Small contract electronics assemblers still hand-solder connectors, leads and tall parts that can't go through a wave. They want a dual-head benchtop soldering robot: one that solders two like products at once with two irons and feeds the solder wire itself. One operator loads the next pair while the last is being soldered. Batches are short, so spacing and lean of the irons must change by hand with a hex key. The buyers have no service department, so their own fitter must reach the electrics from above.

The robot stands in a dry workshop with flux smoke and solder splashes. It takes the irons that buyers already stock: 13 mm barrel, 48 V, 150 W. The stop button must cut motors and heaters without letting the irons drop.

The maker is a machine builder with turning, milling, sheet-metal and assembly shops, and suppliers of castings, profiles, mouldings, circuit boards, springs and motion parts.

| Need | Target or limit |
|---|---|
| Yearly volume | 300 |
| Works cost | €4,000 |
| Bench space, leads and spools included | 1,100 wide × 950 deep × 900 mm high |
| Mass | 90 kg |
| Fixture with products, per loading place | 8 kg |
| Joint field of each product | 100 mm across, 250 mm deep |
| Height of joints over the fixture's seat | 35 to 90 mm, plus 20 mm lift |
| Pitch of the two products | 130 to 170 mm |
| Fixture to hot tips while loading | at least 80 mm |
| Speed | 400 mm/s level, 200 mm/s vertical |
| Repeatability at the tip | 0.05 mm |
| Solder wire | 0.5 to 1.2 mm, spools to 1 kg |
| Hand leaning on the machine beside a fixture | 80 N |
| Mains | 110/220 V, 700 W |

---

**What the work asks of the travels**

Two loading places side by side need room for hands between them. I put their middles 326 mm apart, which leaves 136 mm between tables 190 mm wide. Between the widest fixtures, 170 + 100 = 270 mm across, only 56 mm are left, which is tight. The head must stand over each middle and 50 mm beyond it, so it needs 2 × (163 + 50) = 426 mm. I take 500 mm.

In depth, a 250 mm fixture needs 125 mm of travel behind the tips. To load, it needs 125 + 80 = 205 mm ahead of them. That is 330 mm, and I take 400 mm. In height, 35 mm up to 90 + 20 mm is 75 mm, plus a little for pressing the tip down. I take 100 mm.

**Tables that move under a fixed bridge**

One wide table would carry both places, but then the operator loads a moving table. A bridge that travels over two fixed tables solves that, but it drives the whole beam and both columns, about 11 kg more than the head. Two separate tables under a fixed bridge move only about 1.3 kg each plus the 8 kg load, and one can stand still while the other works.

The bridge could be an arm from one side. A 100 N head on the beam's top and bottom walls alone (two walls 57 × 4 mm, 92 mm apart, I ≈ 965,000 mm⁴) bends a 742 mm arm by FL³/3EI = 0.2 mm. Held at both ends it bends FL³/48EI = 0.013 mm. With 0.05 mm allowed at the tip, I use two columns. They bolt to the outside of the base with four M8 screws and two dowels each, which leaves the full width between them.

**One drive set for four axes**

Ball screws would position well. But 400 mm/s on a 10 mm lead is 2,400 rpm, where a cheap stepper has little torque left. A 20-tooth pulley of 3 mm pitch moves 60 mm a turn, so 500 mm/s is only 500 rpm. A belt drive also costs less, and the cost aim settles it.

All four axes share a 57 mm stepper, a 15 mm steel-cord belt, two 15 mm rails 56 mm apart and one long ball block on each. I count on 0.7 N m running, which on a 9.55 mm radius is 73 N. Reaching 400 mm/s in 20 mm takes 4 m/s²:

- Table: 9.3 kg × 4 = 37 N.
- Head across: about 10 kg with full spools, 40 N.
- Irons vertically: about 2 kg, 20 N of weight and 8 N to accelerate.

The vertical motor has a power-off brake of 2 N m, which holds 209 N at the belt.

A full step is 0.3 mm, so the drivers must microstep. There are no encoders. A steel flag and an optical switch give home, 1 mm past the travel. Polyurethane buffers stop each slide 5 mm past it.

The worst guide load is 8 kg at a table's edge, 95 mm from the middle: 80 × (95 + 28)/56 = 176 N on one block. At a corner it also tips the blocks by 80 N × (80 + 14) mm = 7.5 N m. Blocks of this size are rated in kilonewtons and tens of newton metres.

**Splashes and leaning hands**

Bellows would catch solder, so fixed covers lie over the rails and the saddles reach round their edges. The table covers have edges 14 mm deep, which give I ≈ 7,570 mm⁴ over a 657 mm span. A hand of 80 N bends one 0.9 mm, and its 2 mm top sags up to 0.4 mm more. The profile's usual bow of 0.7 mm per metre can take another 0.5 mm, so a gap of 1.5 mm to the saddle would be 0.3 mm short. I take 2.5 mm. The deck is stainless sheet.

**Two irons on one slide**

Separate vertical axes would let the irons work apart, but like products don't need that. One slide carries a 220 mm crossbar with a miniature rail. Each iron holder slides along it and locks on a 6 mm rod, so the tips stand 117 to 241 mm apart. Boards are rarely equally high, so each iron floats 4 mm against a spring that starts at about 1.7 N. An arc slot gives 30° of lean each way.

**Feeding wire from 0.5 to 1.2 mm**

Smooth rollers would rely on friction and leave the flux core closed. A hardened toothed blade pulls the wire and pierces it to let flux gas out. A wheel with a vee groove presses from the other side, geared to the blade. The spring gives 5.9 N/mm × 1.5 mm × 62/28 ≈ 20 N at the closed wheels. A set screw limits how deep the blade goes, 0.22 mm a turn.

The 42 mm motor's 0.25 N m is 30 N at the blade. A jam of 4.4 to 6.6 N draws the sprung outlet down onto a switch. The feeders ride with the head, which keeps the tubes short.

**Mains, heat and the stop**

The base holds a 24 V, 350 W supply and six drivers. The heaters need 300 W at 48 V, so they have their own station with its own supply, hung beside the left column where its display faces the operator. The stop button closes the vertical brake at once. A relay then cuts drivers and heaters about 90 ms later, so the irons are never free.

The harness rises in the left column, is joined by the irons' leads at the beam, crosses in a drag chain and ends in sockets on the head. Each use has its own number of poles, so a plug can't go into the socket of another use. Left and right of one use can still be swapped, so they must be marked.

**Making 300 a year**

Castings would need patterns, and machined seats all the same. Ten aluminium profiles give the base sides, front, columns, beam, vertical housing, beds, saddles and covers nearly finished. Milling is left to rail seats, soles, joints and openings. The head's cross and vertical axes share one saddle profile and one cover profile. Three steel bars of 39.5 × 20 mm tie the base. The head's plates are milled from 6061. Panels are laser-cut, bent where they need lips. Rails, belts, motors, drivers, supplies, irons and chain are bought.

**Assembly, and the way back in**

Bars and sides go together on dowels, the front is screwed on by its end plates, and the floor pan slides in with its electrics. Each table axis is built on the bench, set on its dowels and screwed down. Left column, beam, right column, head, feeders and station follow. Wiring is done from above. Then four deck strips slide in from the rear, each held by one screw. For the inner two, the cord cleat on the rear panel must come off as well.

**Against the brief**

- Works cost: not costed, which must be done before release. Belts, open-loop steppers, the common drive set and shared profiles serve it.
- Bench space: met as modelled, without guards, about 1,050 × 820 × 785 mm over both ends of the head's travel, with the irons at their widest, leads, and a 100 mm spool.
- Mass: met as modelled, 80 kg estimated, which leaves 10 kg for the guards.
- 8 kg per place: met by the guides, at 176 N on the worst block.
- Joint field: met. The head goes 87 mm past each table's middle, and a table 174 mm behind the tips. A full lean of both irons the same way shifts the middle of the tips 59 mm, so the holders must be slid back by at least 59 + 50 − 87 = 22 mm. Their rail has room for 43 mm at the widest pitch.
- Joint height: met with the irons upright. The tips travel from 25 to 125 mm over the table. Like products need both irons to lean the same way. A full lean then lifts one tip 36 mm and lowers the other 13 mm, so the higher iron must be slid 49/cos 30° = 57 mm down in its sleeve. Level again, the tips travel from 12 to 112 mm, which still meets it.
- Pitch: met with the irons upright, 117 to 241 mm. Met also with both leaning the same way, up to 28°. Each iron sits 49 mm beside its pivot, so with the tips level a full lean widens the pitch by 2 × 49 × (1/cos 30° − 1) = 15 mm, to 132 mm at least. Full leans in opposite ways, which like products don't need, miss most of the range: 193 mm at least, or 139 mm at most.
- Loading clearance: met, 101 mm from the tips' middle to a fixture 250 mm deep. The needles reach up to 48 mm ahead of the tips, so there is less room at their height.
- Speed: to be tested. It rests on 0.7 N m at 500 rpm from 24 V.
- Repeatability: to be tested.
- Wire: every bore passes 1.2 mm; feeding 0.5 mm is to be tested. A 1 kg spool is met, at about 7 MPa in its pin, which yields at about 240.
- Leaning hand: met by the sums, and to be tested. In the middle of a cover the hand takes 1.3 mm and the profile's bow 0.5 mm, together 1.8 of 2.5 mm, which leaves 0.7 mm for twist.
- Mains: both voltages are met. The supplies give 700 W together, so at full load their losses take the draw past the limit. The heaters need 300 W; the motors' share has to be worked out and capped to fit, and the draw from the mains is to be tested.
- Stop: to be tested.
- Electrics from above: met for the base's terminals and fuses, which lie under the deck strips. Missed for the 24 V supply: its screws sit under the floor pan, and must be moved to the top. Missed in the heater station too: its terminals face sideways, and the column hides two of the 48 V supply's screws. It must be rearranged so that both are reached through its lid.
- Smoke: the station has a socket for an extractor, but the extractor and its nozzles aren't in the model yet and must be added.
- Stocked irons: met in barrel, 13.05 mm sleeves for 13 mm, and power, 3.1 A × 48 V = 149 W each. Their plugs have to be asked of the buyers.
- Hex key: met, 1.5 mm for spacing and 3 mm for lean.

Some weak spots stay open. A stalled axis loses its place until it is homed, so each cycle must check it at the home switch. The pendant can lie on the right table's cover, and must come off before that table moves: it needs a holder elsewhere. The beam's cover is thin: about 9 N at mid-span pushes it onto the saddle. It must be stiffened or guarded from hands.

The front is open, and that I can't accept or leave to the risk assessment of each site: hands load beside hot irons and moving tables. Guards must keep hands off the irons and away from a moving table or head, yet let one place be loaded while the other is soldered; their openings, stopping distance, bench space, mass and cost have to be worked out.

The model that follows doesn't have this guarding yet, and I won't release it until it has.

design.py (build123d, millimetres) builds the pieces and their assembly, and ends with product, the parts list, where each made piece names the folder of its shop programs. Its other words: bodies: what moves as one, the first standing still; joins: how the copies of a body hold; joints: a tree, each at 0 in the pose drawn; stops: copies that meet at the end of a range; loops: pins that close a linkage; couples: gears, screws, belts and cables; followers: pushed along until they touch; springs: their two ends; cables: drawn only; order: each copy with the way it comes from, and how far; show: about six seconds of the product at work; carries: the load of its use; yearly: how many are made in a year; spec: the ratings, loads, sizes and flows of such a product; drives: what moves each axis; tools: tool points with their payload. Part 1 of 5:

FILE: design.py
"""Benchtop soldering robot: two Y tables under a fixed gantry, whose X-Z carriage holds two irons and two wire feeders."""

import math
from collections import defaultdict, namedtuple
from contextlib import contextmanager
from functools import cache

from build123d import *


def grid(first, second):
    return [(a, b) for a in first for b in second]


def both(size, about=0):
    return (about - size, about + size)


def row(pitch, count, about=0):
    return [about + pitch * (k - (count - 1) / 2) for k in range(count)]


# ---- Metric screws, dowels and sheet, by nominal size
PITCH = {2: 0.4, 3: 0.5, 4: 0.7, 5: 0.8, 6: 1, 8: 1.25}
CORE = {2: 1.6, 3: 2.5, 4: 3.3, 5: 4.2, 6: 5, 8: 6.8}
CLEAR = {2: 2.4, 3: 3.4, 4: 4.5, 5: 5.5, 6: 6.6, 8: 9}
HEAD = {2: 3.8, 3: 5.5, 4: 7, 5: 8.5, 6: 10, 8: 13}
SPOTFACE = {3: 6, 4: 8, 6: 11, 8: 14}
SOCKET = {2: 1.5, 3: 2.5, 4: 3, 5: 4, 6: 5, 8: 6}
NUT = {3: (5.5, 2.4), 4: (7, 3.2)}
WASHER, WAVE_WASHER, TOOTHED_WASHER = (3.2, 7, 0.5), (4.3, 9, 0.5), (4.3, 8, 0.5)
CLINCH, CLINCH_SHANK, STUD = {3: (4.2, 6.3, 1.5), 4: (5.4, 7.9, 2)}, 0.9, (4, 10)  # self-clinching: hole, body, height
DRIVER_SLOT = (1, 1.2)
FIT = 0.02  # reamed this much under a pin that is pressed in, and over one that slips in
LEAD_IN = 0.4
SKIM = 0.4  # left on an extrusion where a seat is milled
DOWEL, DOWEL_L = 4, 10
FRAME_DOWEL, FRAME_DOWEL_L, DOWEL_SLOT = 6, 12, 1
THIN, THICK, BEND_R = 1.5, 2, 2
MILLED_R = 3.2  # inside corners

# ---- Base
BASE_HALF, BASE_BOTTOM, DECK = 371, 20, 135
BASE_FRONT = 30
BASE_REAR = 688.5
SIDE_W, SIDE_OUTER, SIDE_INNER = 28, 8, 4
SIDE_ROOMS = ((28, 86), (89, 125))
SIDE_GROOVE, SIDE_GROOVE_IN = 4, 9.5
SIDE_PORTS = ((-4, 24), (-18, 130))
LEDGE_W, LEDGE_TOP = 14, 25
INSIDE_HALF = BASE_HALF - SIDE_W
FOOT_D, FOOT_IN, FOOT_Y = 36, 18, (100, 640)
BEARER_W, BEARER_H, BEARER_Y = 20, 39.5, (85, 325, 566)  # flat bar 40 x 20, faced on top
BEARER_TOP, BEARER_SCREWS, BEARER_DOWEL = DECK - THICK, (101, 119), 110
DECK_LEDGES, DECK_LEDGE_W, RELIEF = ((-341, -220), (-106, 106), (220, 341)), 15, 2
DECK_PLAY, DECK_SCREW_X, DECK_SCREW_Y = 0.3, (90, 245), BASE_REAR - 8
SEAM = 0.4
NOSE_OUT, NOSE_TOP, NOSE_LOW, NOSE_ROOT = 13, 97, 73, 66
FASCIA_WALL, FASCIA_R = 3, 4
FASCIA_SCREWS = ((4.5, 27), (-8.5, 87), (24, 129))
FASCIA_BOSS = 7
CHEEK_REAR, CHEEK_SCREWS = 66, grid((42, 58), (40, 76, 112))[::2]
BUTTON_Z, BUTTON_X, STOP_X = 116, (-197, 41, 109, 167, 217, 314), 265
BUTTON_D, STOP_D, KEY_D = 19, 16, 10
SWITCH_Z, ROCKER_X, DSUB_X = 43, (176, 273.5), -293
ROCKER_HOLE, DSUB_HOLE, DSUB_PITCH = (28, 22), (19, 11), 25  # KCD4 rocker; DE-9 socket
ROCKER_DEPTH, TAB_L, ROCKER_TABS, ROCKER_POLES = 24, 9, both(7), both(5.3)  # 6.3 x 0.8 tabs
PAN_TOP, PAN_FRONT, PAN_LIP, PAN_LIP_END = LEDGE_TOP + THICK, 33, 18, 145
PAN_SCREWS = grid(both(INSIDE_HALF - 7), (200, 520))
REAR_SCREWS = [(x, 37) for x in (-220, -20, 180)]
FAN_AT, FAN_SIZE, FAN_PITCH, FAN_DEPTH = (70, 85), 60, 50, 15
INLET_AT, INLET_HOLE, INLET_PITCH = (280, 80), (28, 32), 36  # IEC 60320 C14 with fuse and filter
REAR_SOCKETS, SOCKET_D, SOCKET_BACK, PLUG_GAP = {"link": (-270, 80), "valve": (-315, 80)}, 16, 10, 2  # GX16, for the station and the tip cleaner
# Each use has its own number of poles, so that no plug goes into another's socket
CONNECTORS = {"extractor": ("Extractor socket", "Extractor plug", 2), "valve": ("Round socket", "Signal plug", 3), "link": ("Link socket", "Link plug", 5),
              "iron": ("Iron socket", "Iron plug", 6), "feeder": ("Feeder socket", "Feeder plug", 7), "z": ("Z socket", "Z plug", 9)}
CLEAT_AT, CLEAT_SIZE, CLEAT_HOLES = (14, 127), (40, 24, 10), grid(both(14), [-6])
VENT_L, VENT_W, VENT_PITCH = 50, 4, 9

# ---- Electrics on the floor pan. Their terminals lie under the deck strips, clear of the Y beds
SUPPLY_SIZE, SUPPLY_HOLES, SUPPLY_AT = (215, 115, 30), grid(both(75), both(25)), (190, 215)
DRIVER_SIZE, DRIVER_HOLES = (76, 118, 34), [(0, y) for y in both(56)]
DRIVER_AT = grid(row(268, 3), (378, 468))
BOARD_T, SPACER, TERMINAL_MOUTH = 1.6, 8, (4.6, 4)  # ahead of its pins, and over the board
MOTION_SIZE, MOTION_HOLES, MOTION_AT = (170, 110), grid(row(80, 3), both(50)), (-20, 205)
RELAY_SIZE, RELAY_HOLES, RELAY_AT = (34, 50, 36), [(0, y) for y in both(30)], (58, 292)
FUSES_SIZE, FUSES_HOLES, FUSES_AT, FUSE_WAYS, FUSE_ROWS = (110, 40, 17), [(x, 0) for x in both(50)], (-42, 288), row(11, 7), {"plus": 3, "minus": 13}
EARTH_BAR, EARTH_BAR_HOLES, EARTH_BAR_AT, EARTH_WAYS = (96, 8, 10), [(x, 0) for x in both(43)], (275, 612), row(7, 10)
UNIT_FOOT = 3
EARTH_AT, REAR_EARTH, FASCIA_EARTH, BEARER_EARTH, LUG_T, LUG_REACH = (244, 655), (230, 100), (320, 18), (260, 115), 0.8, 14
DRIVEN = ("left feed", "y1", "z", "right feed", "y2", "x")
MOTION_PLUGS = {**dict(zip((*DRIVEN, "y1 home", "y2 home"), grid(row(17, 4, -40) + row(17, 4, 40), [47]))),
                **dict(zip(("brake", "valve", "link", "left wire", "right wire", "z home", "x home"), grid([-78], row(13, 7)))),
                "pendant": (-60, -47), "panel": (-25, -47), "stop": (20, -47), "fan": (45, -47), "relay": (62, -47), "supply": (77, -28)}

# ---- Linear axes. x lies across, y along the travel toward the motor, z up from the rail seat
Slide = namedtuple("Slide", "travel start end motor idler saddle buffer home shown")  # home: 1 at the motor's end, -1 at the idler's
Y_X, Y_MID, Y_SEAT = 163, 352, DECK + 5
SADDLE_L, Y_SADDLE_L = 88, 110
BUFFER_H = {"Buffer": 6, "Long buffer": 20}
X_AXIS = Slide(500, -BASE_HALF, BASE_HALF, 338, -300, SADDLE_L, "Long buffer", -1, 25)
Y_AXIS = Slide(400, BASE_FRONT + THIN - Y_MID, BASE_REAR - Y_MID, 305, -260, Y_SADDLE_L, "Long buffer", 1, 120)
Z_AXIS = Slide(100, -105, 201, 165, -54, SADDLE_L, "Buffer", 1, 12)
HOME_AT, OVERRUN, RAIL_SPARE = 1, 5, 21  # past the travel: where the flag trips the switch, where the saddle meets a buffer, and the rail for both ends
RAIL_X, RAIL_W, RAIL_H, RAIL_PITCH, RAIL_GRIP = 28, 15, 10, 40, 5.5  # MGN15
SHOULDER_H, SHOULDER_W, SEAT_RELIEF = 2.5, 4, 0.5  # the datum edges of rails and block
BLOCK_W, BLOCK_L, BLOCK_TOP, BLOCK_GAP, BLOCK_HOLES = 32, 59, 16, 4, grid(both(12.5), both(12.5))  # MGN15H
BLOCK_Y, CLAMP_Y, BLOCK_THREAD, BLOCK_SEAT = -14, 36, 4, BLOCK_TOP + 2.8
CORE_HALF, CORE_BACK, CHANNEL_HALF, CHANNEL_FLOOR = 36, -17, 18, -12
VOID_X, VOID_TOP, VOID_BOTTOM = (20.5, 32), -6, -11.5
MOTOR_SIZE, MOTOR_L, MOTOR_FLANGE, MOTOR_PILOT, MOTOR_SHAFT = 57, 56, 5, 38.1, 8  # NEMA 23
MOTOR_HOLES, PULLEY_HOLE = grid(both(23.57), both(23.57)), 26
BRAKE_D, BRAKE_L = 48, 38
BELT_PITCH, PULLEY_TEETH, BELT_W, BELT_BACK, BELT_MID = 3, 20, 15, 1.2, 1  # HTD 3M
PULLEY_D, PULLEY_FLANGE, PULLEY_W, PULLEY_HUB, HUB_L, TOOTH_D = 18.34, 22, 18, 16, 7, 1.9
BEARING = (5, 11, 5)  # 685
FORK_HALF, FORK_CHEEK, FORK_NOSE, FORK_GAP, FORK_TAIL, FORK_WING, FORK_TOP = 6.5, 3.5, 7, 13, 26, -1, 14
FORK_SCREWS, TAKE_UP, LUG_GAP, KEY_WAY = [(x, -19.5) for x in both(12)], 5, 3, 7
LUG_L, LUG_TOP, LUG_SCREWS = 12, 8, [(x, 0) for x in both(12)]
GUIDE_PLAY = 0.3
CLAMP_L, CLAMP_IN, CLAMP_OUT, CLAMP_SLIT, CLAMP_SCREWS = 39, 0.5, 17, 1.3, [(4, y) for y in both(8, -6)]
FLAG_T, FLAG_REACH, FLAG_SCREWS = 1, 35, [(0, -2), (0, 6)]
SENSOR_HOLES, SENSOR_BASE = [(0, y) for y in both(8.5)], 3
LEAD_HOLE, LEAD_Y = 5.5, -3
BUFFER_D, BUFFER_STUD, BUFFER_Z = 10, 5, 19
STOP_SIZE, STOP_SCREWS, STOP_SUNK = (12, 30, 23), [(0, y) for y in (14, 24)], 4.2
Y_HALF, Y_WALL, Y_WALL_TOP, Y_BED_SCREW, Y_FOOT = 59, 3, 5, 50, 55
Y_COVER_TOP, Y_COVER_H, Y_COVER_T, Y_COVER_EDGE = 27.5, 14, 2, 8
Y_CAP_H, Y_CAP_UPPER, Y_CAP_LOWER = 33, [(x, 24) for x in both(54)], [(x, 7) for x in both(43)]
Y_END_SIZE = (100, 10, 14)
Y_SADDLE_HALF, Y_SADDLE_WALL, Y_SADDLE_TOP = 70, 9, 37
Y_SADDLE_PLATE, Y_WING, Y_WING_IN, Y_PLATE_HALF = 23, (6, 11), 45, 49.5
TABLE_SIZE, TABLE_R = (190, 160, 8), 3
TABLE_GRID = grid(row(38, 5), row(32, 4))
TABLE_SCREWS, TABLE_DOWELS = grid(both(65.5), both(38)), [(x, 0) for x in both(65.5)]
TABLE_PINS = {-1: [(38, -16), (76, -16)], 1: grid((0, 38), (16, -48))}
PIN_D, PIN_H, PIN_THREAD = 6, 9, 7
MODULE_HALF, LIP_T, LIP_TOP = 48, 3.5, 14
SADDLE_HALF, SADDLE_PLATE, RIB_IN, RIB_TOP = 52.5, 24, 41.5, 33
RIB_SCREWS, RIB_DOWELS = grid(both(47), row(35, 3)), [(-47, 17.5), (47, -17.5)]
COVER_HALF, COVER_BACK, COVER_T, COVER_EDGE, COVER_BEVEL = 39, 26, 4.5, 2.5, 8

# ---- Gantry
COLUMN_W, COLUMN_D, COLUMN_FRONT, GANTRY_TOP = 33, 100, 516, 588
COLUMN_WALL, COLUMN_SKIN, COLUMN_GROOVES, GROOVE = 6, 3, (-28, 28), (2, 0.8)
COLUMN_Y = COLUMN_FRONT + COLUMN_D / 2
COLUMN_BOLTS, COLUMN_DOWELS = grid(both(33, COLUMN_Y), (42, 112)), grid(both(33, COLUMN_Y), (74,))
HARNESS_D, HARNESS_LOW, HARNESS_HIGH = 24, (COLUMN_Y, 58), (574, 548)
CAP_SCREWS = [(COLUMN_W / 2, y) for y in both(47, COLUMN_Y)]
BEAM_Z, BEAM_SEAT = GANTRY_TOP - MODULE_HALF, COLUMN_FRONT + COVER_BACK
BEAM_BACK, BEAM_WALL, BEAM_BOSS = BEAM_SEAT - COLUMN_FRONT - COLUMN_D, 4, (32, -45)
BEAM_PORTS, BEAM_DOWELS = grid(both(38), (-8.5, -60)), grid(both(40), [-51])
WINDOW_HALF, LID_SIZE, LID_SCREWS = 31, (86, 76), grid(both(37), both(25))
X_COVER_HALF, X_COVER_SCREWS = 400, grid(both(15.5), both(394))
CHAIN_HOLE, GROMMET_D = (-355, BEAM_SEAT - HARNESS_HIGH[0]), 22  # along and across the beam, through its top and its underside
BUNDLE_X, BUNDLE_ARCH = CHAIN_HOLE[0] - 2, 4  # the harness arches over the grommet's rim into the chain
CARRIAGE_HALF, CARRIAGE_T = 75, 10
CARRIAGE_BOLTS, CARRIAGE_DOWELS = grid(both(65), both(RAIL_X)), [(-65, 38.5), (65, -38.5)]
Z_MID, Z_SEAT = 513, BEAM_SEAT - RIB_TOP - CARRIAGE_T + CORE_BACK
Z_END_T, Z_END_SCREWS, Z_COVER_X = 6, [(x, -8.5) for x in both(41)], both(14)
Z_SIDE_SCREWS = [(y, -8.5) for y in (127, 157, 187)]
HOOD_TOP, HOOD_H, HOOD_BACK, HOOD_WINDOW = 201, 84, -130, (32, 17)
HOOD_SOCKET_Y, HOOD_SOCKETS = 131, {(-1, "iron"): -38, (-1, "feeder"): -61, (-1, "z"): -84, (1, "iron"): -38, (1, "feeder"): -61}  # by side and use
CHAIN_PITCH, CHAIN_H, CHAIN_W, CHAIN_ROOM, CHAIN_BEND, CHAIN_LIMIT = 20, 19, 40, (30, 15), 22.5, 30
CHAIN_Y, CHAIN_START, CHAIN_LYING, CHAIN_ROLLING, CHAIN_BEND_AT = HARNESS_HIGH[0], -299, 20, 24, 8
CHAIN_FOOT, CHAIN_EARS = [(-38, y) for y in both(7)], [(y, -2) for y in both(26)]
TIE_W, TIE_T, TIE_HALF, TIE_LOW, TIE_BRIDGE, TIE_X = 3.6, 1, 8.5, -7, 10, {"foot": -20, "end": 17}

# ---- Head. x from the middle of the Z slide, y up, z toward the operator from the back of the Z plate
Z_PLATE_T, Z_PLATE_HALF, Z_PLATE_TOP, Z_PLATE_KNEE, Z_PLATE_NECK, Z_PLATE_END = 12, 53, 47, -41, (36, -82), -126
POCKET_W, POCKET_L, POCKET_Y, POCKET_DEPTH = 50, 110, -18, 8
BAR_L, BAR_H, BAR_T, BAR_Y = 220, 44, 10, -105
BAR_SCREWS = [(x, 2) for x in (-26, -9, 9, 26)]
POST_W, POST_T, POST_SCREWS, POST_PAD, POST_STEP = 10, 14, [(0, y) for y in (-14, 4)], 11, 2
ROD_D, ROD_Y, ROD_Z = 6, 16.5, 6
MINI_W, MINI_H, MINI_PITCH, MINI_GRIP, MINI_Y = 14, 5.2, 30, 2, -13.5  # MGW7
MINI_BLOCK, MINI_GAP, MINI_THREAD, MINI_HOLES = (25, 31, 9), 1.9, 3, grid(both(9.5), both(5))  # MGW7C
CROSS_RAIL_L, FLOAT_RAIL_L = BAR_L - 2 * POST_W, 50
SLIDER_X, SLIDER_W, SLIDER_T, SLIDER_LOW, SLIDER_TOP = 33, 34, 8, -54, 24
SLIDER_LUG, SLIDER_LOCKS = (38, 14, 8), both(15)
FLOAT_Y, FLOAT, FLOAT_W, FLOAT_T, FLOAT_LOW, FLOAT_SHOULDER = -15.5, 4, 27, 8, -65, 12
FLOAT_NECK, FLOAT_LUG, SPARE_HOLES = 15, (7, 19), [(x, -36) for x in both(9.5)]
STEM_Z, STEM_D, STEM_THREAD, THIMBLE_D, THIMBLE_L, STEM_STOP = 4, 5, 6, 8, 18, 6.4
FLOAT_SPRING = dict(wire=0.6, outer=8, active_coils=4, free_length=12.5, fitted_length=10)
PIVOT_Y, LOCK_R, TILT = -59, 19, 30
TILT_T, TILT_HALF, TILT_NOSE, TILT_KNEE, TILT_FLANGE, TILT_FLANGE_H = 5, 18, 6, 13, (29, 36), 24
IRON_OUT, IRON_Z, IRON_D, IRON_TOP, IRON_NUT, IRON_TIP = 49, 15, 13, 82, -35, -89
SLEEVE_D, SLEEVE_L, SLEEVE_SLOT, SLEEVE_SCREWS, SLEEVE_LOCKS = 28, 44, (38, 3.4), both(10), row(11, 3)
COLLAR_D, COLLAR_H, COLLAR_Y = 38, 10, -33
STALK_D, STALK_R, STALK_L = 4, 13.5, 50
SWIVEL_SIZE, SWIVEL_BACK, SWIVEL_REACH, EYE_D, EYE_L, EYE_SUNK = (8, 20, 10), 5.5, 10, 7, 13, 5
NEEDLE_D, NEEDLE_L, NEEDLE_GAP, NEEDLE_LEAN, NEEDLE_TURN = 4, 64, 8, 42, {-1: -8, 1: -48}
NEEDLE_BORE, SPIGOT_L, SPIGOT_D, BARB_D = 1.4, 7, 2.5, 3  # for a 4 x 2.5 tube

# ---- Wire feeders, for solder of 0.5 to 1.2. x from the wire, y up from the wheels, z toward the operator from the motor face
FEEDER_X, FEEDER_Y, FEEDER_Z = 118, {-1: 69, 1: 93}, 21
BRACKET_OUT, BRACKET_EAR, BRACKET_Y, BRACKET_EAR_Y = 146, 65, (118, 185), (106, 197)
BRACKET_SLOTS, BRACKET_SLOT_X = row(12, 5, 153), (72, 140)
FEED_W, FEED_LOW, FEED_HIGH, FEED_T, FEED_EAR = 58, -42, 43, 11, (-9, 13, 68)
WHEEL_X, WIRE_Z, WIRE_HOLE, BOSS_TOP, FEED_SEAT = 8.5, 18, 1.6, 24, FEED_T - 3
INLET_Y, INLET_D, BOSS_W, LEADER_ENDS, OUTLET_ENDS = 23, 12, 12, (59, 66), (-40, -28)
FEED_MOTOR, FEED_MOTOR_L, FEED_PILOT, FEED_SHAFT, FEED_SHAFT_L = 42, 40, 22, 5, 24  # NEMA 17
FEED_HOLES, FEED_PLATE_SCREWS = grid(both(15.5, WHEEL_X), both(15.5)), [(x, 37) for x in (-24, 24)]
FEED_THREAD = 4.5
WHEEL_RECESS, FEED_SPARES = (38, 20, 1), [*grid(both(6.5), [33]), (14, 30)]
MICRO_SIZE, MICRO_PIN, MICRO_HOLES, MICRO_TIP, MICRO_SWING = (10, 20, 6.4), 3, [(2, y) for y in both(4.75)], (-8.7, -13), 8  # KW11
MICRO_AT, MICRO_SPACER = ((6.4, 47, 0), (17.7, -24, -90)), (2.2, 4, 3.6)  # run-out and jam: x, y and turn
PLATE_T, PLATE_LOW, PLATE_TOP, SPOOL_Y = 5, 23, 160, 128
PLATE_WINDOW, PLATE_WINDOW_Y, PLATE_SCREWS, PLATE_SPARES = (26, 52), 75, grid(both(19), (60, 84)), both(9)
SPOOL_D, SPOOL_L, SPOOL_CAP = 11, 82, (14, 4)
LEVER_PIVOT, LEVER_T, LEVER_W, LEVER_FILLET, LEVER_PLAY, LEVER_OPEN = (-16, 28), 6, 8, 3.5, 0.3, 2.5
PIVOT_L, PIVOT_PLAY = 16, 0.03
NIP, NIP_SCREW_Y, NIP_SCREWS, NIP_THREAD = 0.25, -36, (10, 4), 18  # the least gap from blade to groove, and its setting and locking screws
LEVER_LINE = [LEVER_PIVOT, (-16, -21), (-12, -27), (-12, -44), (-8, -57)]
LEVER_SPRING, LEVER_SPRING_Y, SPRING_Z = dict(wire=0.7, outer=4, active_coils=10, free_length=14.5, fitted_length=13), -34, 4
SPRING_SEAT, SPRING_SEAT_R = 4, 1.6  # a notch in the lever
GEAR_MODULE, GEAR_TEETH, GEAR_W, GEAR_HUB, GEAR_L, GEAR_GAP, BACKLASH = 1, 17, 4.5, 9, 13, 0.5, 0.08  # they stay in mesh with the lever open
WHEEL_W, WHEEL_L, WHEEL_HUB, WHEEL_PLAY = 4, GEAR_L - GEAR_W, 14, 0.03
BLADE_MODULE, BLADE_TEETH, BLADE_THINNING, BLADE_W, BLADE_LAND = 0.4, 39, 0.15, 0.8, 0.15
GUIDE_D, GROOVE_ANGLE = 18, 120
AXLE_SEAT, AXLE_COLLAR, AXLE_PLAY = 4, 7, 0.04
BUSH_D, BUSH_SEAT, BUSH_HEAD, BUSH_FUNNEL = 4.15, 8.5, (6, 2), 4
NOZZLE_D, NOZZLE_STOP, NOZZLE_FLANGE, NOZZLE_TIP, NOZZLE_THREAD, NOZZLE_BORE = 6, 7.2, (11.8, 1.5), 21, 6, (2, 24)
NOZZLE_NOSE, NOZZLE_FUNNEL, FUNNEL_ANGLE = 3.5, 3.1, 60
JAM, JAM_SPRING = 3, dict(wire=0.7, outer=9, active_coils=5, free_length=19, fitted_length=13)

# ---- Heater station. x from its middle, y from its front, z from its underside
STATION_AT, STATION_W, STATION_D, STATION_H = (-469, COLUMN_FRONT, 124), 120, 200, 293
STATION_LIP, PANEL_RIM = 17, 3
PANEL_SCREWS, LID_FIXINGS = grid(both(50), row(135, 3, STATION_H / 2)), grid(both(50), (35, 165))
DISPLAY_Z, DISPLAY_HOLE, KEY_Z, KEY_X, STATION_ROCKER = 226, (53, 35), 187, row(19.5, 3), (29, 107)
STATION_FEET = grid(both(49), (14, 186))
STATION_SUPPLY, HEATER_AT = (110, 150), (100, 175)
HEATER_SIZE, HEATER_HOLES = (110, 100), grid(both(50), both(45))
HEATER_PLUGS = {"supply": (28, -42), "left heater": (47, -8), "right heater": (47, -26), "left sensor": (47, 30), "right sensor": (47, 14), "link": (28, 44),
                "extractor": (40, -45), "display": (-48, 28), "keys": (-48, 8)}
STATION_INLET, STATION_BAR_Z, STATION_SOCKETS = (0, 55), 130, dict(zip(("left", "link", "right", "extractor"), grid(both(20), (245, 195))))
STATION_EARTH, FRONT_EARTH, SIDE_EARTH, LID_EARTH = (-28, 110), (-25, 60), (180, 110), (-20, 70)
HANGER_T, HANGER_Z, HANGER_FRONT, HANGER_KNEE, HANGER_END = 3, (280, 398), 518, 660, 712
HANGER_COLUMN, HANGER_STATION, HANGER_SLOT = grid((545, 590), (290, 388)), grid((689, 705), (295, 383)), 14

# ---- Loose on the deck
PENDANT_AT, PENDANT_TURN, PENDANT_SPLIT = (153, 58), 1.5, 10
PENDANT_ROWS = ((0, 62, 19), (7, 72, 22), (50, 72, 22), (95, 74, 23), (130, 94, 27), (165, 100, 29), (192, 96, 29), (202, 82, 25))
PLUG_D, POWER_PLUG_D = 18, 26
PLUGS = (("Signal plug", PLUG_D, (-358, 432), 4), ("Power plug", POWER_PLUG_D, (-254, 470), 28))

# ---- Worked out
WAYS = {"+x": (1, 0, 0), "-x": (-1, 0, 0), "+y": (0, 1, 0), "-y": (0, -1, 0), "+z": (0, 0, 1), "-z": (0, 0, -1)}
UP, DOWN = (Align.CENTER, Align.CENTER, Align.MIN), (Align.CENTER, Align.CENTER, Align.MAX)
CUT = Mode.SUBTRACT
MM_A_DEGREE = BELT_PITCH * PULLEY_TEETH / 360
BELT_LOW = BELT_MID - BELT_W / 2
SADDLE_BLOCKS, SADDLE_CLAMP = [(x + side * RAIL_X, y + BLOCK_Y) for side in (-1, 1) for x, y in BLOCK_HOLES], [(x, y + CLAMP_Y) for x, y in CLAMP_SCREWS]
RAIL_EDGE, BLOCK_EDGE = RAIL_X - RAIL_W / 2, BLOCK_W / 2 - RAIL_X
RAIL_SEATS = [(side * RAIL_EDGE, side * (CORE_HALF + 0.5)) for side in (-1, 1)]
LUG_Y = -FORK_TAIL - LUG_GAP - LUG_L / 2
SLOPE_TOP = DECK - NOSE_TOP - NOSE_OUT
SLOPE = Vector(0, -1, 1).normalized()
EYE_HOLE = EYE_SUNK + NEEDLE_D / 2 + 0.5
STALK_OFF = SWIVEL_SIZE[0] / 2 + EYE_HOLE - EYE_SUNK
STALK_ANGLE = math.degrees(math.asin(STALK_OFF / STALK_R))
STALK_OUT = math.sqrt(STALK_R**2 - STALK_OFF**2)
LEVER_Z = (LEVER_PLAY, LEVER_PLAY + LEVER_T)
SPRING_SEAT_X = LEVER_LINE[2][0] - LEVER_W / 2 + SPRING_SEAT


# ======== Features that many pieces share


def spots(way, level, pattern):
    """Places on a face that looks along way and lies at level; pattern gives the other two coordinates in x, y, z order."""
    k = "xyz".index(way[1])
    return [Plane(origin=(*p[:k], level, *p[k:]), z_dir=WAYS[way]).location for p in pattern]


def moved(pattern, by):
    return [(a + by[0], b + by[1]) for a, b in pattern]


def swapped(pattern):
    return [(b, a) for a, b in pattern]


def holes(places, d, depth):
    with Locations(*places):
        Cylinder(d / 2, depth, align=DOWN, mode=CUT)


def tapped(places, m, depth, blind=False):
    holes(places, m, depth)
    if blind:
        holes(places, CORE[m], depth + 2 * PITCH[m])


def counterbored(places, m, depth, sunk):
    holes(places, CLEAR[m], depth)
    holes(places, SPOTFACE[m], sunk)


def reamed(places, d, depth, drill_point=False):
    holes(places, d, depth)
    with Locations(*places):
        Cone(d / 2, d / 2 + LEAD_IN, LEAD_IN, align=DOWN, mode=CUT)
    if drill_point:
        with Locations(*(place * Pos(0, 0, -depth) for place in places)):
            Cone(0, d / 2, 0.3 * d, align=DOWN, mode=CUT)


def dowel_pair(way, level, pattern, depth):
    """A reamed hole that locates, and a slot in line with it that only clocks."""
    hole, slot = spots(way, level, pattern)
    reamed([hole], FRAME_DOWEL + FIT, depth)
    with BuildSketch(Plane(origin=slot.position, x_dir=slot.position - hole.position, z_dir=WAYS[way])) as shape:
        SlotCenterToCenter(DOWEL_SLOT, FRAME_DOWEL + FIT)
    extrude(shape.sketch, -depth, mode=CUT)


def driver_slot(top):
    block(both(THIMBLE_D), both(DRIVER_SLOT[0] / 2), (top - DRIVER_SLOT[1], top), CUT)


def block(x, y, z, mode=Mode.ADD):
    """A box between the limits x, y and z."""
    with Locations(tuple(sum(span) / 2 for span in (x, y, z))):
        Box(*(abs(span[1] - span[0]) for span in (x, y, z)), mode=mode)


def panel(x, y, r=0, mode=Mode.ADD):
    """A rectangle between the limits x and y, with corners of radius r."""
    w, h = abs(x[1] - x[0]), abs(y[1] - y[0])
    with Locations((sum(x) / 2, sum(y) / 2)):
        RectangleRounded(w, h, r, mode=mode) if r else Rectangle(w, h, mode=mode)


def discs(pattern, d, mode=Mode.ADD):
    with Locations(*pattern):
        Circle(d / 2, mode=mode)


def vents(pattern, length=VENT_L, turn=0):
    with Locations(*pattern):
        SlotOverall(length, VENT_W, rotation=turn, mode=CUT)


def outline(points, mode=Mode.ADD):
    area = sum(a[0] * b[1] - b[0] * a[1] for a, b in zip(points, [*points[1:], points[0]]))
    Polygon(*(points if area > 0 else points[::-1]), align=None, mode=mode)


def mirrored(half):
    return [*half, *((-x, y) for x, y in reversed(half))]


def turned(profile):
    """Revolves a profile of (radius, z) points about z."""
    with BuildSketch(Plane.XZ) as section:
        outline(profile)
    revolve(section.sketch, Axis.Z)


def drawn(section, start, end):
    """Extrudes a section, given in x and z, along y."""
    extrude(Plane.XZ.offset(-start) * section, end - start, dir=(0, 1, 0))


def flange(root, out, up, length, height, t):
    """A square bend and its leg. root is the middle of the sheet's edge on the outside face; the leg's outside lies BEND_R + t further out."""
    plane = Plane(origin=root, x_dir=WAYS[out], z_dir=Vector(WAYS[out]).cross(Vector(WAYS[up])))
    with BuildSketch() as bend:
        discs([(0, BEND_R + t)], 2 * (BEND_R + t))
        discs([(0, BEND_R + t)], 2 * BEND_R, CUT)
        panel((0, BEND_R + t), (0, BEND_R + t), mode=Mode.INTERSECT)
        panel((BEND_R, BEND_R + t), (BEND_R + t, height))
    extrude(plane * bend.sketch, length / 2, both=True)


def gear_outline(module, teeth, backlash):
    """Involute teeth of 20 degrees, one of them on +x."""
    pitch = module * teeth / 2
    base, tip, root = pitch * math.cos(math.radians(20)), pitch + module, pitch - 1.25 * module
    involute = lambda r: math.tan(a := math.acos(min(base / r, 1))) - a
    half = lambda r: (math.pi * module / 2 - backlash) / (2 * pitch) + involute(pitch) - involute(r)
    polar = lambda r, a: (r * math.cos(a), r * math.sin(a))
    radii, step = (root, pitch - 0.3 * module, tip), 2 * math.pi / teeth
    with BuildSketch() as wheel:
        with BuildLine():
            for a in (k * step for k in range(teeth)):
                ThreePointArc(*(polar(r, a - half(r)) for r in radii))
                Line(polar(tip, a - half(tip)), polar(tip, a + half(tip)))
                ThreePointArc(*(polar(r, a + half(r)) for r in reversed(radii)))
                Line(polar(root, a + half(root)), polar(root, a + step - half(root)))
        make_face()
    return wheel.sketch


def on_slope(xs, depth=0):
    """Places on the fascia's slope, at the height of the buttons."""
    return [Plane(origin=Vector(x, BUTTON_Z - NOSE_TOP - NOSE_OUT, BUTTON_Z) - SLOPE * depth, x_dir=(1, 0, 0), z_dir=SLOPE).location for x in xs]


# ======== Base


def side_rail_section():
    with BuildSketch() as section:
        panel((-SIDE_W, 0), (BASE_BOTTOM, DECK), 1)
        panel((-SIDE_W - LEDGE_W, -SIDE_W + SIDE_INNER), (BASE_BOTTOM, LEDGE_TOP))
        for room in SIDE_ROOMS:
            panel((-SIDE_W + SIDE_INNER, -SIDE_OUTER), room, 1.5, CUT)
        panel(both(SIDE_GROOVE / 2, -SIDE_GROOVE_IN), both(SIDE_GROOVE, DECK), 1, CUT)
        discs(SIDE_PORTS, CORE[4], CUT)
    return section.sketch


def make_side_rail(side):
    """x = 0 is the outer face. The bearers' screws go in through the outer wall and bear on the inner one."""
    with BuildPart() as rail:
        drawn(side_rail_section(), BASE_FRONT, BASE_REAR)
        holes(spots("+x", 0, grid(BEARER_Y, BEARER_SCREWS)), SPOTFACE[6], SIDE_OUTER)
        holes(spots("+x", 0, grid(BEARER_Y, BEARER_SCREWS)), CLEAR[6], SIDE_W)
        reamed(spots("-x", -SIDE_W, grid(BEARER_Y, [BEARER_DOWEL])), DOWEL + FIT, SIDE_INNER)
        holes(spots("+x", 0, [HARNESS_LOW]), HARNESS_D, SIDE_W)
        tapped(spots("+x", 0, COLUMN_BOLTS), 8, SIDE_OUTER)
        reamed(spots("+x", 0, COLUMN_DOWELS), FRAME_DOWEL - FIT, SIDE_OUTER)
        tapped(spots("+x", 0, CHEEK_SCREWS), 4, SIDE_OUTER)
        tapped(spots("-z", BASE_BOTTOM, grid([-FOOT_IN], FOOT_Y)), 8, SIDE_ROOMS[0][0] - BASE_BOTTOM)
        tapped(spots("-z", BASE_BOTTOM, [(x - BASE_HALF, y) for x, y in PAN_SCREWS if x > 0]), 4, LEDGE_TOP - BASE_BOTTOM)
        tapped(spots("+y", BASE_REAR, SIDE_PORTS), 4, 11)
        if side < 0:
            mirror(about=Plane.YZ, mode=Mode.REPLACE)
    return rail.part


BED_SCREWS_X = [side * Y_X + x for side in (-1, 1) for x in both(Y_BED_SCREW)]
NOTCH_FLOOR = Y_SEAT + CORE_BACK - 1
BED_DOWELS = spots("+z", NOTCH_FLOOR, grid(both(Y_X), [0]))
BEARER_DOWELS = [spots(way, x, [(0, BEARER_DOWEL)]) for way, x in zip(("-x", "+x"), both(INSIDE_HALF))]


def make_bearer():
    """Steel cross bar, dowelled to the side rails and notched for the keels of the two Y beds, which its upright dowels place"""
    with BuildPart() as bearer:
        block(both(INSIDE_HALF), both(BEARER_W / 2), (BEARER_TOP - BEARER_H, BEARER_TOP))
        for x in both(Y_X):
            block(both(CORE_HALF + GUIDE_PLAY, x), both(BEARER_W), (NOTCH_FLOOR, DECK), CUT)
        tapped(spots("+z", BEARER_TOP, grid(BED_SCREWS_X, [0])), 5, 11, blind=True)
        reamed(BED_DOWELS, FRAME_DOWEL - FIT, 8, drill_point=True)
        tapped(spots("+y", BEARER_W / 2, [BEARER_EARTH]), 4, 8, blind=True)
        for way, x, dowel in zip(("-x", "+x"), both(INSIDE_HALF), BEARER_DOWELS):
            tapped(spots(way, x, grid([0], BEARER_SCREWS)), 6, 14, blind=True)
            reamed(dowel, DOWEL - FIT, 7, drill_point=True)
    return bearer.part


def deck_strip(edges, screw_x):
    """x = 0 is the middle of the Y bed. The strip lies on the bearers and under the bed's rebate;  it slides out to the rear and opens the base."""
    with BuildPart() as strip:
        with BuildSketch():
            panel(edges, (BASE_FRONT + SEAM, BASE_REAR - SEAM), 0.5)
            discs([(screw_x - Y_X, DECK_SCREW_Y)], CLEAR[3], CUT)
        extrude(amount=THICK / 2, both=True)
    return strip.part


def make_inner_deck():
    return deck_strip((SEAM - Y_X, -Y_FOOT - DECK_PLAY), DECK_SCREW_X[0])


def make_outer_deck():
    return deck_strip((Y_FOOT + DECK_PLAY, INSIDE_HALF - Y_X - SEAM), DECK_SCREW_X[1])


def fascia_outline(rear):
    """In y and z: the lower face, the nose and the slope, closed at rear."""
    with BuildSketch() as shape:
        outline([(rear, BASE_BOTTOM), (0, BASE_BOTTOM), (0, NOSE_ROOT), (-NOSE_OUT, NOSE_LOW), (-NOSE_OUT, NOSE_TOP), (SLOPE_TOP, DECK), (rear, DECK)])
        fillet([v for v in shape.vertices() if v.X < rear and v.Y > BASE_BOTTOM], FASCIA_R)
    return shape.sketch


def fascia_section():
    skin = fascia_outline(2 * BASE_FRONT)
    room = offset(skin, -FASCIA_WALL)
    with BuildSketch() as section:
        add(skin)
        add(room, mode=CUT)
        discs(FASCIA_SCREWS, FASCIA_BOSS)
        panel((-2 * NOSE_OUT, BASE_FRONT), (BASE_BOTTOM, DECK), mode=Mode.INTERSECT)
    return section.sketch


def make_fascia():
    with BuildPart() as fascia:
        extrude(Plane.YZ * fascia_section(), BASE_HALF, both=True)
        with BuildSketch(Plane.XZ):
            with Locations(*grid(ROCKER_X, [SWITCH_Z])):
                RectangleRounded(*ROCKER_HOLE, 1.6)
            with Locations((DSUB_X, SWITCH_Z)):
                RectangleRounded(*DSUB_HOLE, 2)
        extrude(amount=-FASCIA_WALL, mode=CUT)
        holes(spots("-y", 0, grid(both(DSUB_PITCH / 2, DSUB_X), [SWITCH_Z])), CLEAR[3], FASCIA_WALL)
        holes(spots("-z", BASE_BOTTOM, [FASCIA_EARTH]), CLEAR[4], FASCIA_WALL)
        holes(on_slope(BUTTON_X), BUTTON_D + 0.2, FASCIA_WALL + 1)
        holes(on_slope([STOP_X]), STOP_D + 0.2, FASCIA_WALL + 1)
        for way, x in zip(("-x", "+x"), both(BASE_HALF)):
            tapped(spots(way, x, FASCIA_SCREWS), 3, 8, blind=True)
    return fascia.part


def make_cheek():
    """Closes an end of the fascia and ties it to the side rail. Drawn in the fascia's y and z."""
    shape = fascia_outline(CHEEK_REAR)
    with BuildPart() as cheek:
        with BuildSketch():
            add(shape)
            discs(FASCIA_SCREWS, CLEAR[3], CUT)
            discs(CHEEK_SCREWS, CLEAR[4], CUT)
        extrude(amount=THIN)
    return cheek.part


DRIVERS = {name: Pos(*at, PAN_TOP) * Rot(0, 0, -90) for name, at in zip(DRIVEN, DRIVER_AT)}
RELAY, FUSES, BASE_BAR = Pos(*RELAY_AT, PAN_TOP) * Rot(0, 0, 90), Pos(*FUSES_AT, PAN_TOP), Pos(*EARTH_BAR_AT, PAN_TOP)
PAN_UNITS = (("Stepper driver", DRIVERS.values(), DRIVER_HOLES), ("Stop relay", [RELAY], RELAY_HOLES), ("Fuse block", [FUSES], FUSES_HOLES), ("Earth bar", [BASE_BAR], EARTH_BAR_HOLES))
PAN_FIXINGS = [tuple((place * Pos(*hole)).position)[:2] for _, places, pattern in PAN_UNITS for place in places for hole in pattern]
PAN_NUTS = spots("-z", LEDGE_TOP, PAN_FIXINGS), spots("-y", BASE_REAR - THICK, REAR_SCREWS)


def make_floor_pan():
    """Carries the electrics and is screwed down on the side rails' ledges. Its front lip stops short of the rockers, and air comes in by its slots"""
    front, rear, half = PAN_FRONT + THICK + BEND_R, BASE_REAR - THICK - BEND_R, INSIDE_HALF - 0.5
    with BuildPart() as pan:
        with BuildSketch(Plane.XY.offset(LEDGE_TOP)):
            panel(both(half), (front, rear))
            panel((PAN_LIP_END, half), (PAN_FRONT, front))
            panel((PAN_LIP_END, PAN_LIP_END + RELIEF), (PAN_FRONT, front + RELIEF), mode=CUT)
            discs(moved(SUPPLY_HOLES, SUPPLY_AT) + PAN_SCREWS, CLEAR[4], CUT)
            discs([EARTH_AT], STUD[0], CUT)
            discs(moved(MOTION_HOLES, MOTION_AT), CLEAR[3], CUT)
            vents(grid(row(VENT_PITCH, 9, -180) + row(VENT_PITCH, 9, 180), [100]), turn=90)
        extrude(amount=THICK)
        flange(((PAN_LIP_END - half) / 2, front, LEDGE_TOP), "-y", "+z", PAN_LIP_END + half, PAN_LIP, THICK)
        flange((0, rear, LEDGE_TOP), "+y", "+z", 2 * half, PAN_LIP, THICK)
        for places in PAN_NUTS:
            holes(places, CLINCH[4][0], THICK)
    return pan.part


REAR_FIXINGS = [(side * (BASE_HALF + x), z) for side in (-1, 1) for x, z in SIDE_PORTS] + REAR_SCREWS
FAN_SCREWS = moved(grid(both(FAN_PITCH / 2), both(FAN_PITCH / 2)), FAN_AT)
INLET_SCREWS = [(x, 0) for x in both(INLET_PITCH / 2)]
CLEAT_SCREWS = moved(CLEAT_HOLES, CLEAT_AT)
DECK_SCREWS = [(side * x, DECK_SCREW_Y) for side in (-1, 1) for x in DECK_SCREW_X]
REAR_NUTS = spots("-y", 0, CLEAT_SCREWS), spots("-z", BEARER_TOP - THIN, moved(DECK_SCREWS, (0, -BASE_REAR)))


def make_rear_panel():
    """Its top edge is folded in under the deck strips, which are screwed to it"""
    root = BEARER_TOP - BEND_R - THIN
    with BuildPart() as plate:
        with BuildSketch(Plane.XZ):
            panel(both(BASE_HALF), (BASE_BOTTOM, DECK), 1)
            for left, right in DECK_LEDGES:
                panel((left - RELIEF, right + RELIEF), (root, DECK), mode=CUT)
                for x in (left - RELIEF / 2, right + RELIEF / 2):
                    panel(both(RELIEF / 2, x), (root - RELIEF, root), mode=CUT)
            discs([*REAR_FIXINGS, *FAN_SCREWS, REAR_EARTH], CLEAR[4], CUT)
            discs(moved(INLET_SCREWS, INLET_AT), CLEAR[3], CUT)
            discs(REAR_SOCKETS.values(), SOCKET_D + 0.2, CUT)
            with Locations(INLET_AT):
                RectangleRounded(*INLET_HOLE, 1, mode=CUT)
            for z in row(7, 7):
                vents([(FAN_AT[0], FAN_AT[1] + z)], 2 * round(math.sqrt((FAN_SIZE / 2 - 2) ** 2 - z**2)))
        extrude(amount=-THIN)
        for left, right in DECK_LEDGES:
            flange(((left + right) / 2, THIN, root), "+z", "-y", right - left, DECK_LEDGE_W, THIN)
        for places in REAR_NUTS:
            holes(places, CLINCH[3][0], THIN)
    return plate.part


# ======== Linear axes


def rail_length(axis):
    return axis.travel + BLOCK_L + RAIL_SPARE


def rail_holes(axis):
    return row(RAIL_PITCH, (rail_length(axis) - 10) // RAIL_PITCH + 1, BLOCK_Y)


def stop_place(axis, side):
    """On a rail's line, where the face behind a buffer stands; its y points away from the saddle."""
    return Pos(RAIL_X, side * (axis.travel / 2 + OVERRUN + axis.saddle / 2 + BUFFER_H[axis.buffer]), 0) * Rot(0, 0, 90 - 90 * side)


def stop_sides(axis):
    """The ends that need a stop block. At the lower end of Z the end plate stands in its place."""
    return [side for side in (-1, 1) if stop_place(axis, side).position.Y > axis.start]


def sensor_y(axis):
    return CLAMP_Y + axis.home * (axis.travel / 2 + HOME_AT + FLAG_REACH)


def axis_core(half, skim):
    """What the three axis profiles have between their walls: a channel for the belt, and for each rail a seat with a shoulder and a void under it."""
    panel(both(half), (-SEAT_RELIEF, 2 * LIP_TOP), mode=CUT)
    panel(both(CORE_HALF), (VOID_TOP, skim))
    panel(both(RAIL_EDGE + skim), (VOID_TOP, SHOULDER_H))
    panel(both(CHANNEL_HALF), (CHANNEL_FLOOR, LIP_TOP), mode=CUT)
    for side in (-1, 1):
        panel([side * x for x in VOID_X], (VOID_BOTTOM, VOID_TOP), 0.8, CUT)


def drive_holes(axis):
    """Seats for rails, stop blocks, motor, idler and home switch"""
    floor = CHANNEL_FLOOR - CORE_BACK
    tapped(spots("+z", 0, grid(both(RAIL_X), rail_holes(axis))), 3, -VOID_TOP)
    tapped([stop_place(axis, side) * Pos(*at) for side in stop_sides(axis) for at in STOP_SCREWS], 4, -VOID_TOP)
    tapped(spots("+z", CHANNEL_FLOOR, moved(FORK_SCREWS, (0, axis.idler)) + moved(LUG_SCREWS, (0, axis.idler + LUG_Y))), 4, floor)
    tapped(spots("+z", CHANNEL_FLOOR, moved(SENSOR_HOLES, (0, sensor_y(axis)))), 3, floor)
    holes(spots("+z", CHANNEL_FLOOR, [(0, sensor_y(axis) + LEAD_Y)]), LEAD_HOLE, floor)
    holes(spots("-z", CORE_BACK, [(0, axis.motor)]), PULLEY_HOLE, floor)
    holes(spots("-z", CORE_BACK, [(0, axis.motor)]), MOTOR_PILOT + 0.1, 2)
    tapped(spots("-z", CORE_BACK, moved(MOTOR_HOLES, (0, axis.motor))), 4, VOID_BOTTOM - CORE_BACK)


Y_SOLE, Y_REBATE = BEARER_TOP - Y_SEAT, DECK + DECK_PLAY - Y_SEAT


def y_bed_section(skim=0):
    with BuildSketch() as section:
        panel(both(Y_HALF), (Y_REBATE, Y_WALL_TOP))
        panel(both(Y_FOOT), (Y_SOLE - skim, 0))
        panel(both(CORE_HALF), (CORE_BACK, 0), 1)
        axis_core(Y_HALF - Y_WALL, skim)
    return section.sketch


Y_BED_SCREWS = grid(both(Y_BED_SCREW), [y - Y_MID for y in BEARER_Y])
Y_END_Y = (Y_AXIS.start + Y_END_SIZE[1] / 2, Y_AXIS.end - Y_END_SIZE[1] / 2)


def make_y_bed():
    """Stands on the bearers with its milled soles, and is placed by a dowel in the first and the last of them."""
    with BuildPart() as bed:
        drawn(y_bed_section(), Y_AXIS.start, Y_AXIS.end)
        drive_holes(Y_AXIS)
        holes(spots("+z", -SEAT_RELIEF, Y_BED_SCREWS), CLEAR[5], -SEAT_RELIEF - Y_SOLE)
        dowel_pair("-z", CORE_BACK, [(0, y - Y_MID) for y in BEARER_Y[::2]], CHANNEL_FLOOR - CORE_BACK)
        tapped(spots("+z", 0, grid(both(RAIL_X), Y_END_Y)), 4, -VOID_TOP)
    return bed.part


def make_y_end_block():
    """Takes the lower screws of an end cap; its notch clears the rails' shoulders and lets a key reach the belt's tension screw"""
    length, width, height = Y_END_SIZE
    with BuildPart() as end:
        Box(length, width, height, align=UP)
        block(both(RAIL_EDGE + 1), both(width), (0, BELT_MID + KEY_WAY / 2), CUT)
        holes(spots("+z", height, grid(both(RAIL_X), [0])), CLEAR[4], height)
        tapped(spots("-y", -width / 2, Y_CAP_LOWER), 4, width)
    return end.part


def make_stop_block():
    """Backs a buffer, which the saddle's end meets squarely"""
    width, length, height = STOP_SIZE
    with BuildPart() as stop:
        block(both(width / 2), (0, length), (0, height))
        counterbored(spots("+z", height, STOP_SCREWS), 4, height, STOP_SUNK)
        tapped(spots("-y", 0, [(0, BUFFER_Z)]), 3, BUFFER_STUD + 1, blind=True)
    return stop.part


def y_cover_section():
    """Its deep edges carry a leaning hand clear of the saddle."""
    with BuildSketch() as section:
        panel(both(Y_HALF), (Y_COVER_TOP - Y_COVER_H, Y_COVER_TOP), 1)
        panel(both(Y_HALF - Y_COVER_EDGE), (0, Y_COVER_TOP - Y_COVER_T), 1, CUT)
    return section.sketch


def make_y_cover():
    with BuildPart() as cover:
        drawn(y_cover_section(), Y_AXIS.start, Y_AXIS.end)
        for way, y in (("-y", Y_AXIS.start), ("+y", Y_AXIS.end)):
            tapped(spots(way, y, Y_CAP_UPPER), 3, 8, blind=True)
    return cover.part


def make_y_cap():
    with BuildPart() as cap:
        with BuildSketch(Plane.XZ) as face:
            panel(both(Y_HALF), (Y_REBATE, DECK - Y_SEAT + Y_CAP_H))
            fillet(face.vertices().group_by(Axis.Y)[-1], 2)
            discs(Y_CAP_UPPER, CLEAR[3], CUT)
            discs(Y_CAP_LOWER, CLEAR[4], CUT)
        extrude(amount=THIN)
    return cap.part


def block_shoulder(skim):
    """The edge under a saddle against which its left block is set; the right block follows its own rail."""
    panel((BLOCK_EDGE - skim, BLOCK_EDGE + SHOULDER_W), (BLOCK_TOP - SHOULDER_H, BLOCK_TOP))


def y_saddle_section(skim=0):
    wall, top = Y_SADDLE_HALF - Y_SADDLE_WALL, Y_SADDLE_TOP + skim
    with BuildSketch() as section:
        outline(mirrored([(Y_WING_IN, BLOCK_TOP - skim), (Y_WING_IN, Y_WING[0]), (Y_SADDLE_HALF, Y_WING[0]), (Y_SADDLE_HALF, top), (wall, top),
                          (wall, Y_WING[1]), (Y_PLATE_HALF, Y_WING[1]), (Y_PLATE_HALF, Y_SADDLE_PLATE)]))
        block_shoulder(skim)
    return section.sketch


def make_y_saddle():
    """Its wings pass under the edges of the cover, and its walls rise outside them to the table."""
    with BuildPart() as saddle:
        drawn(y_saddle_section(), *both(Y_SADDLE_L / 2))
        counterbored(spots("+z", Y_SADDLE_PLATE, SADDLE_BLOCKS + SADDLE_CLAMP), 3, Y_SADDLE_PLATE - BLOCK_TOP, Y_SADDLE_PLATE - BLOCK_SEAT)
        tapped(spots("+z", Y_SADDLE_TOP, TABLE_SCREWS), 4, 10, blind=True)
        reamed(spots("+z", Y_SADDLE_TOP, TABLE_DOWELS), DOWEL - FIT, 7)
    return saddle.part


def make_table():
    length, width, t = TABLE_SIZE
    with BuildPart() as table:
        with BuildSketch():
            RectangleRounded(length, width, TABLE_R)
        extrude(amount=t)
        tapped(spots("+z", t, TABLE_GRID), 4, t)
        counterbored(spots("+z", t, TABLE_SCREWS), 4, t, 4.4)
        reamed(spots("-z", 0, TABLE_DOWELS), DOWEL + FIT, 5.5)
    return table.part


LOCATING_PIN = [(0, -PIN_THREAD), (1.5, -PIN_THREAD), (2, 0.5 - PIN_THREAD), (2, -1.5), (1.5, -1.5), (1.5, 0), (PIN_D / 2, 0), (PIN_D / 2, PIN_H - 1), (PIN_D / 2 - 1, PIN_H), (0, PIN_H)]

def make_locating_pin():
    """Screws into a table's M4 grid and places a fixture."""
    with BuildPart() as pin:
        turned(LOCATING_PIN)
        driver_slot(PIN_H)
    return pin.part


def z_housing_section(skim=0):
    with BuildSketch() as section:
        panel(both(MODULE_HALF), (CORE_BACK, LIP_TOP), 1)
        axis_core(MODULE_HALF - LIP_T, skim)
    return section.sketch


def beam_section(skim=0):
    with BuildSketch() as section:
        panel(both(MODULE_HALF), (BEAM_BACK, LIP_TOP), 1)
        axis_core(MODULE_HALF - LIP_T, skim)
        panel(both(MODULE_HALF - BEAM_WALL), (BEAM_BACK + BEAM_WALL, CORE_BACK), 2, CUT)
        for side in (-1, 1):
            panel((side * BEAM_BOSS[0], side * (MODULE_HALF - 1)), (BEAM_BACK + 1, BEAM_BOSS[1]), 2)
        discs(BEAM_PORTS, CORE[6], CUT)
    return section.sketch


LID_Y = X_AXIS.end - LID_SIZE[1] / 2
CHAIN_FOOT_SCREWS = moved(CHAIN_FOOT, (CHAIN_START, CHAIN_Y))


def make_beam():
    """Its -x face is the top. Two dowels at each end place it on the columns, and the X motor goes in by a window in the back."""
    with BuildPart() as beam:
        drawn(beam_section(), X_AXIS.start, X_AXIS.end)
        with BuildSketch(Plane.XY.offset(BEAM_BACK)):
            panel(both(WINDOW_HALF), (X_AXIS.motor - WINDOW_HALF, X_AXIS.end + WINDOW_HALF), 6)
        extrude(amount=BEAM_WALL, mode=CUT)
        drive_holes(X_AXIS)
        tapped(spots("-z", BEAM_BACK, moved(LID_SCREWS, (0, LID_Y))), 3, 6, blind=True)
        for way, x in zip(("-x", "+x"), both(MODULE_HALF)):
            holes(spots(way, x, [CHAIN_HOLE]), GROMMET_D, BEAM_WALL)
        tapped(spots("-x", -MODULE_HALF, [(x, BEAM_SEAT - y) for x, y in CHAIN_FOOT_SCREWS]), 4, BEAM_WALL)
        for way, y in (("-y", X_AXIS.start), ("+y", X_AXIS.end)):
            tapped(spots(way, y, BEAM_PORTS), 6, 17)
            reamed(spots(way, y, BEAM_DOWELS), FRAME_DOWEL - FIT, 8, drill_point=True)
    return beam.part


def make_motor_lid():
    with BuildPart() as lid:
        with BuildSketch():
            RectangleRounded(*LID_SIZE, 3)
            discs(LID_SCREWS, CLEAR[3], CUT)
            vents(grid([0], row(VENT_PITCH, 5)))
        extrude(amount=-THIN)
    return lid.part


def cover_section():
    with BuildSketch() as section:
        outline(mirrored([(COVER_HALF, COVER_BACK), (COVER_HALF, COVER_BACK + COVER_EDGE), (COVER_HALF - COVER_BEVEL, COVER_BACK + COVER_T)]))
        fillet(section.vertices().group_by(Axis.Y)[-1], 10)
        fillet([v for v in section.vertices() if abs(v.X) > COVER_HALF - 1], 0.6)
    return section.sketch


def make_x_cover():
    with BuildPart() as cover:
        drawn(cover_section(), *both(X_COVER_HALF))
        holes(spots("+z", COVER_BACK + COVER_T, X_COVER_SCREWS), CLEAR[4], COVER_T)
    return cover.part


Z_COVER_SCREWS = grid(Z_COVER_X, (Z_AXIS.start - Z_END_T / 2, Z_AXIS.end + Z_END_T / 2))


def make_z_cover():
    with BuildPart() as cover:
        drawn(cover_section(), Z_AXIS.start - Z_END_T, Z_AXIS.end + Z_END_T)
        holes(spots("+z", COVER_BACK + COVER_T, Z_COVER_SCREWS), CLEAR[3], COVER_T)
    return cover.part


def saddle_section(skim=0):
    with BuildSketch() as section:
        panel(both(SADDLE_HALF), (BLOCK_TOP - skim, RIB_TOP + skim))
        panel(both(RIB_IN), (SADDLE_PLATE, 2 * RIB_TOP), mode=CUT)
        block_shoulder(skim)
    return section.sketch


def make_saddle():
    """For X and Z: it runs behind the cover, and its ribs reach past the cover's edges"""
    with BuildPart() as saddle:
        drawn(saddle_section(), *both(SADDLE_L / 2))
        counterbored(spots("+z", RIB_TOP, SADDLE_BLOCKS + SADDLE_CLAMP), 3, RIB_TOP - BLOCK_TOP, RIB_TOP - BLOCK_SEAT)
        tapped(spots("+z", RIB_TOP, RIB_SCREWS), 4, 10, blind=True)
        reamed(spots("+z", RIB_TOP, RIB_DOWELS), DOWEL - FIT, 7)
    return saddle.part


def make_carriage_plate():
    """Between the X saddle and the Z housing, whose screws go in from behind, over and under the beam"""
    with BuildPart() as plate:
        with BuildSketch():
            RectangleRounded(2 * CARRIAGE_HALF, SADDLE_L, 4)
        extrude(amount=CARRIAGE_T)
        counterbored(spots("+z", CARRIAGE_T, RIB_SCREWS), 4, CARRIAGE_T, 6)
        holes(spots("+z", CARRIAGE_T, CARRIAGE_BOLTS), CLEAR[5], CARRIAGE_T)
        reamed(spots("+z", CARRIAGE_T, CARRIAGE_DOWELS), DOWEL - FIT, CARRIAGE_T)
        reamed(spots("-z", 0, RIB_DOWELS), DOWEL + FIT, CARRIAGE_T)
    return plate.part


def on_z_housing(pattern):
    """A pattern of the carriage plate, as the Z housing sees it."""
    return [(along, BEAM_Z - Z_MID - across) for across, along in pattern]


def make_z_housing():
    with BuildPart() as housing:
        drawn(z_housing_section(), Z_AXIS.start, Z_AXIS.end)
        drive_holes(Z_AXIS)
        tapped(spots("-z", CORE_BACK, on_z_housing(CARRIAGE_BOLTS)), 5, VOID_BOTTOM - CORE_BACK)
        reamed(spots("-z", CORE_BACK, on_z_housing(CARRIAGE_DOWELS)), DOWEL + FIT, 6)
        for way, x in zip(("-x", "+x"), both(MODULE_HALF)):
            tapped(spots(way, x, Z_SIDE_SCREWS), 4, 8, blind=True)
        for way, y in (("-y", Z_AXIS.start), ("+y", Z_AXIS.end)):
            tapped(spots(way, y, Z_END_SCREWS), 4, 8, blind=True)
    return housing.part


def make_z_end():
    """Closes the Z housing at top and bottom, and carries the cover and the lower buffer; a key reaches the tension screw by its hole. Drawn in the housing's x and z."""
    with BuildPart() as end:
        with BuildSketch() as face:
            outline(mirrored([(MODULE_HALF, CORE_BACK), (MODULE_HALF, LIP_TOP), (COVER_HALF, COVER_BACK)]))
            fillet(face.vertices(), 1.5)
        extrude(amount=Z_END_T)
        holes(spots("+z", Z_END_T, Z_END_SCREWS), CLEAR[4], Z_END_T)
        holes(spots("+z", Z_END_T, [(0, BELT_MID)]), CLEAR[4], Z_END_T)
        tapped(spots("+z", Z_END_T, [(RAIL_X, BUFFER_Z)]), 3, Z_END_T)
        tapped(spots("+y", COVER_BACK, grid(Z_COVER_X, [Z_END_T / 2])), 3, 7, blind=True)
    return end.part
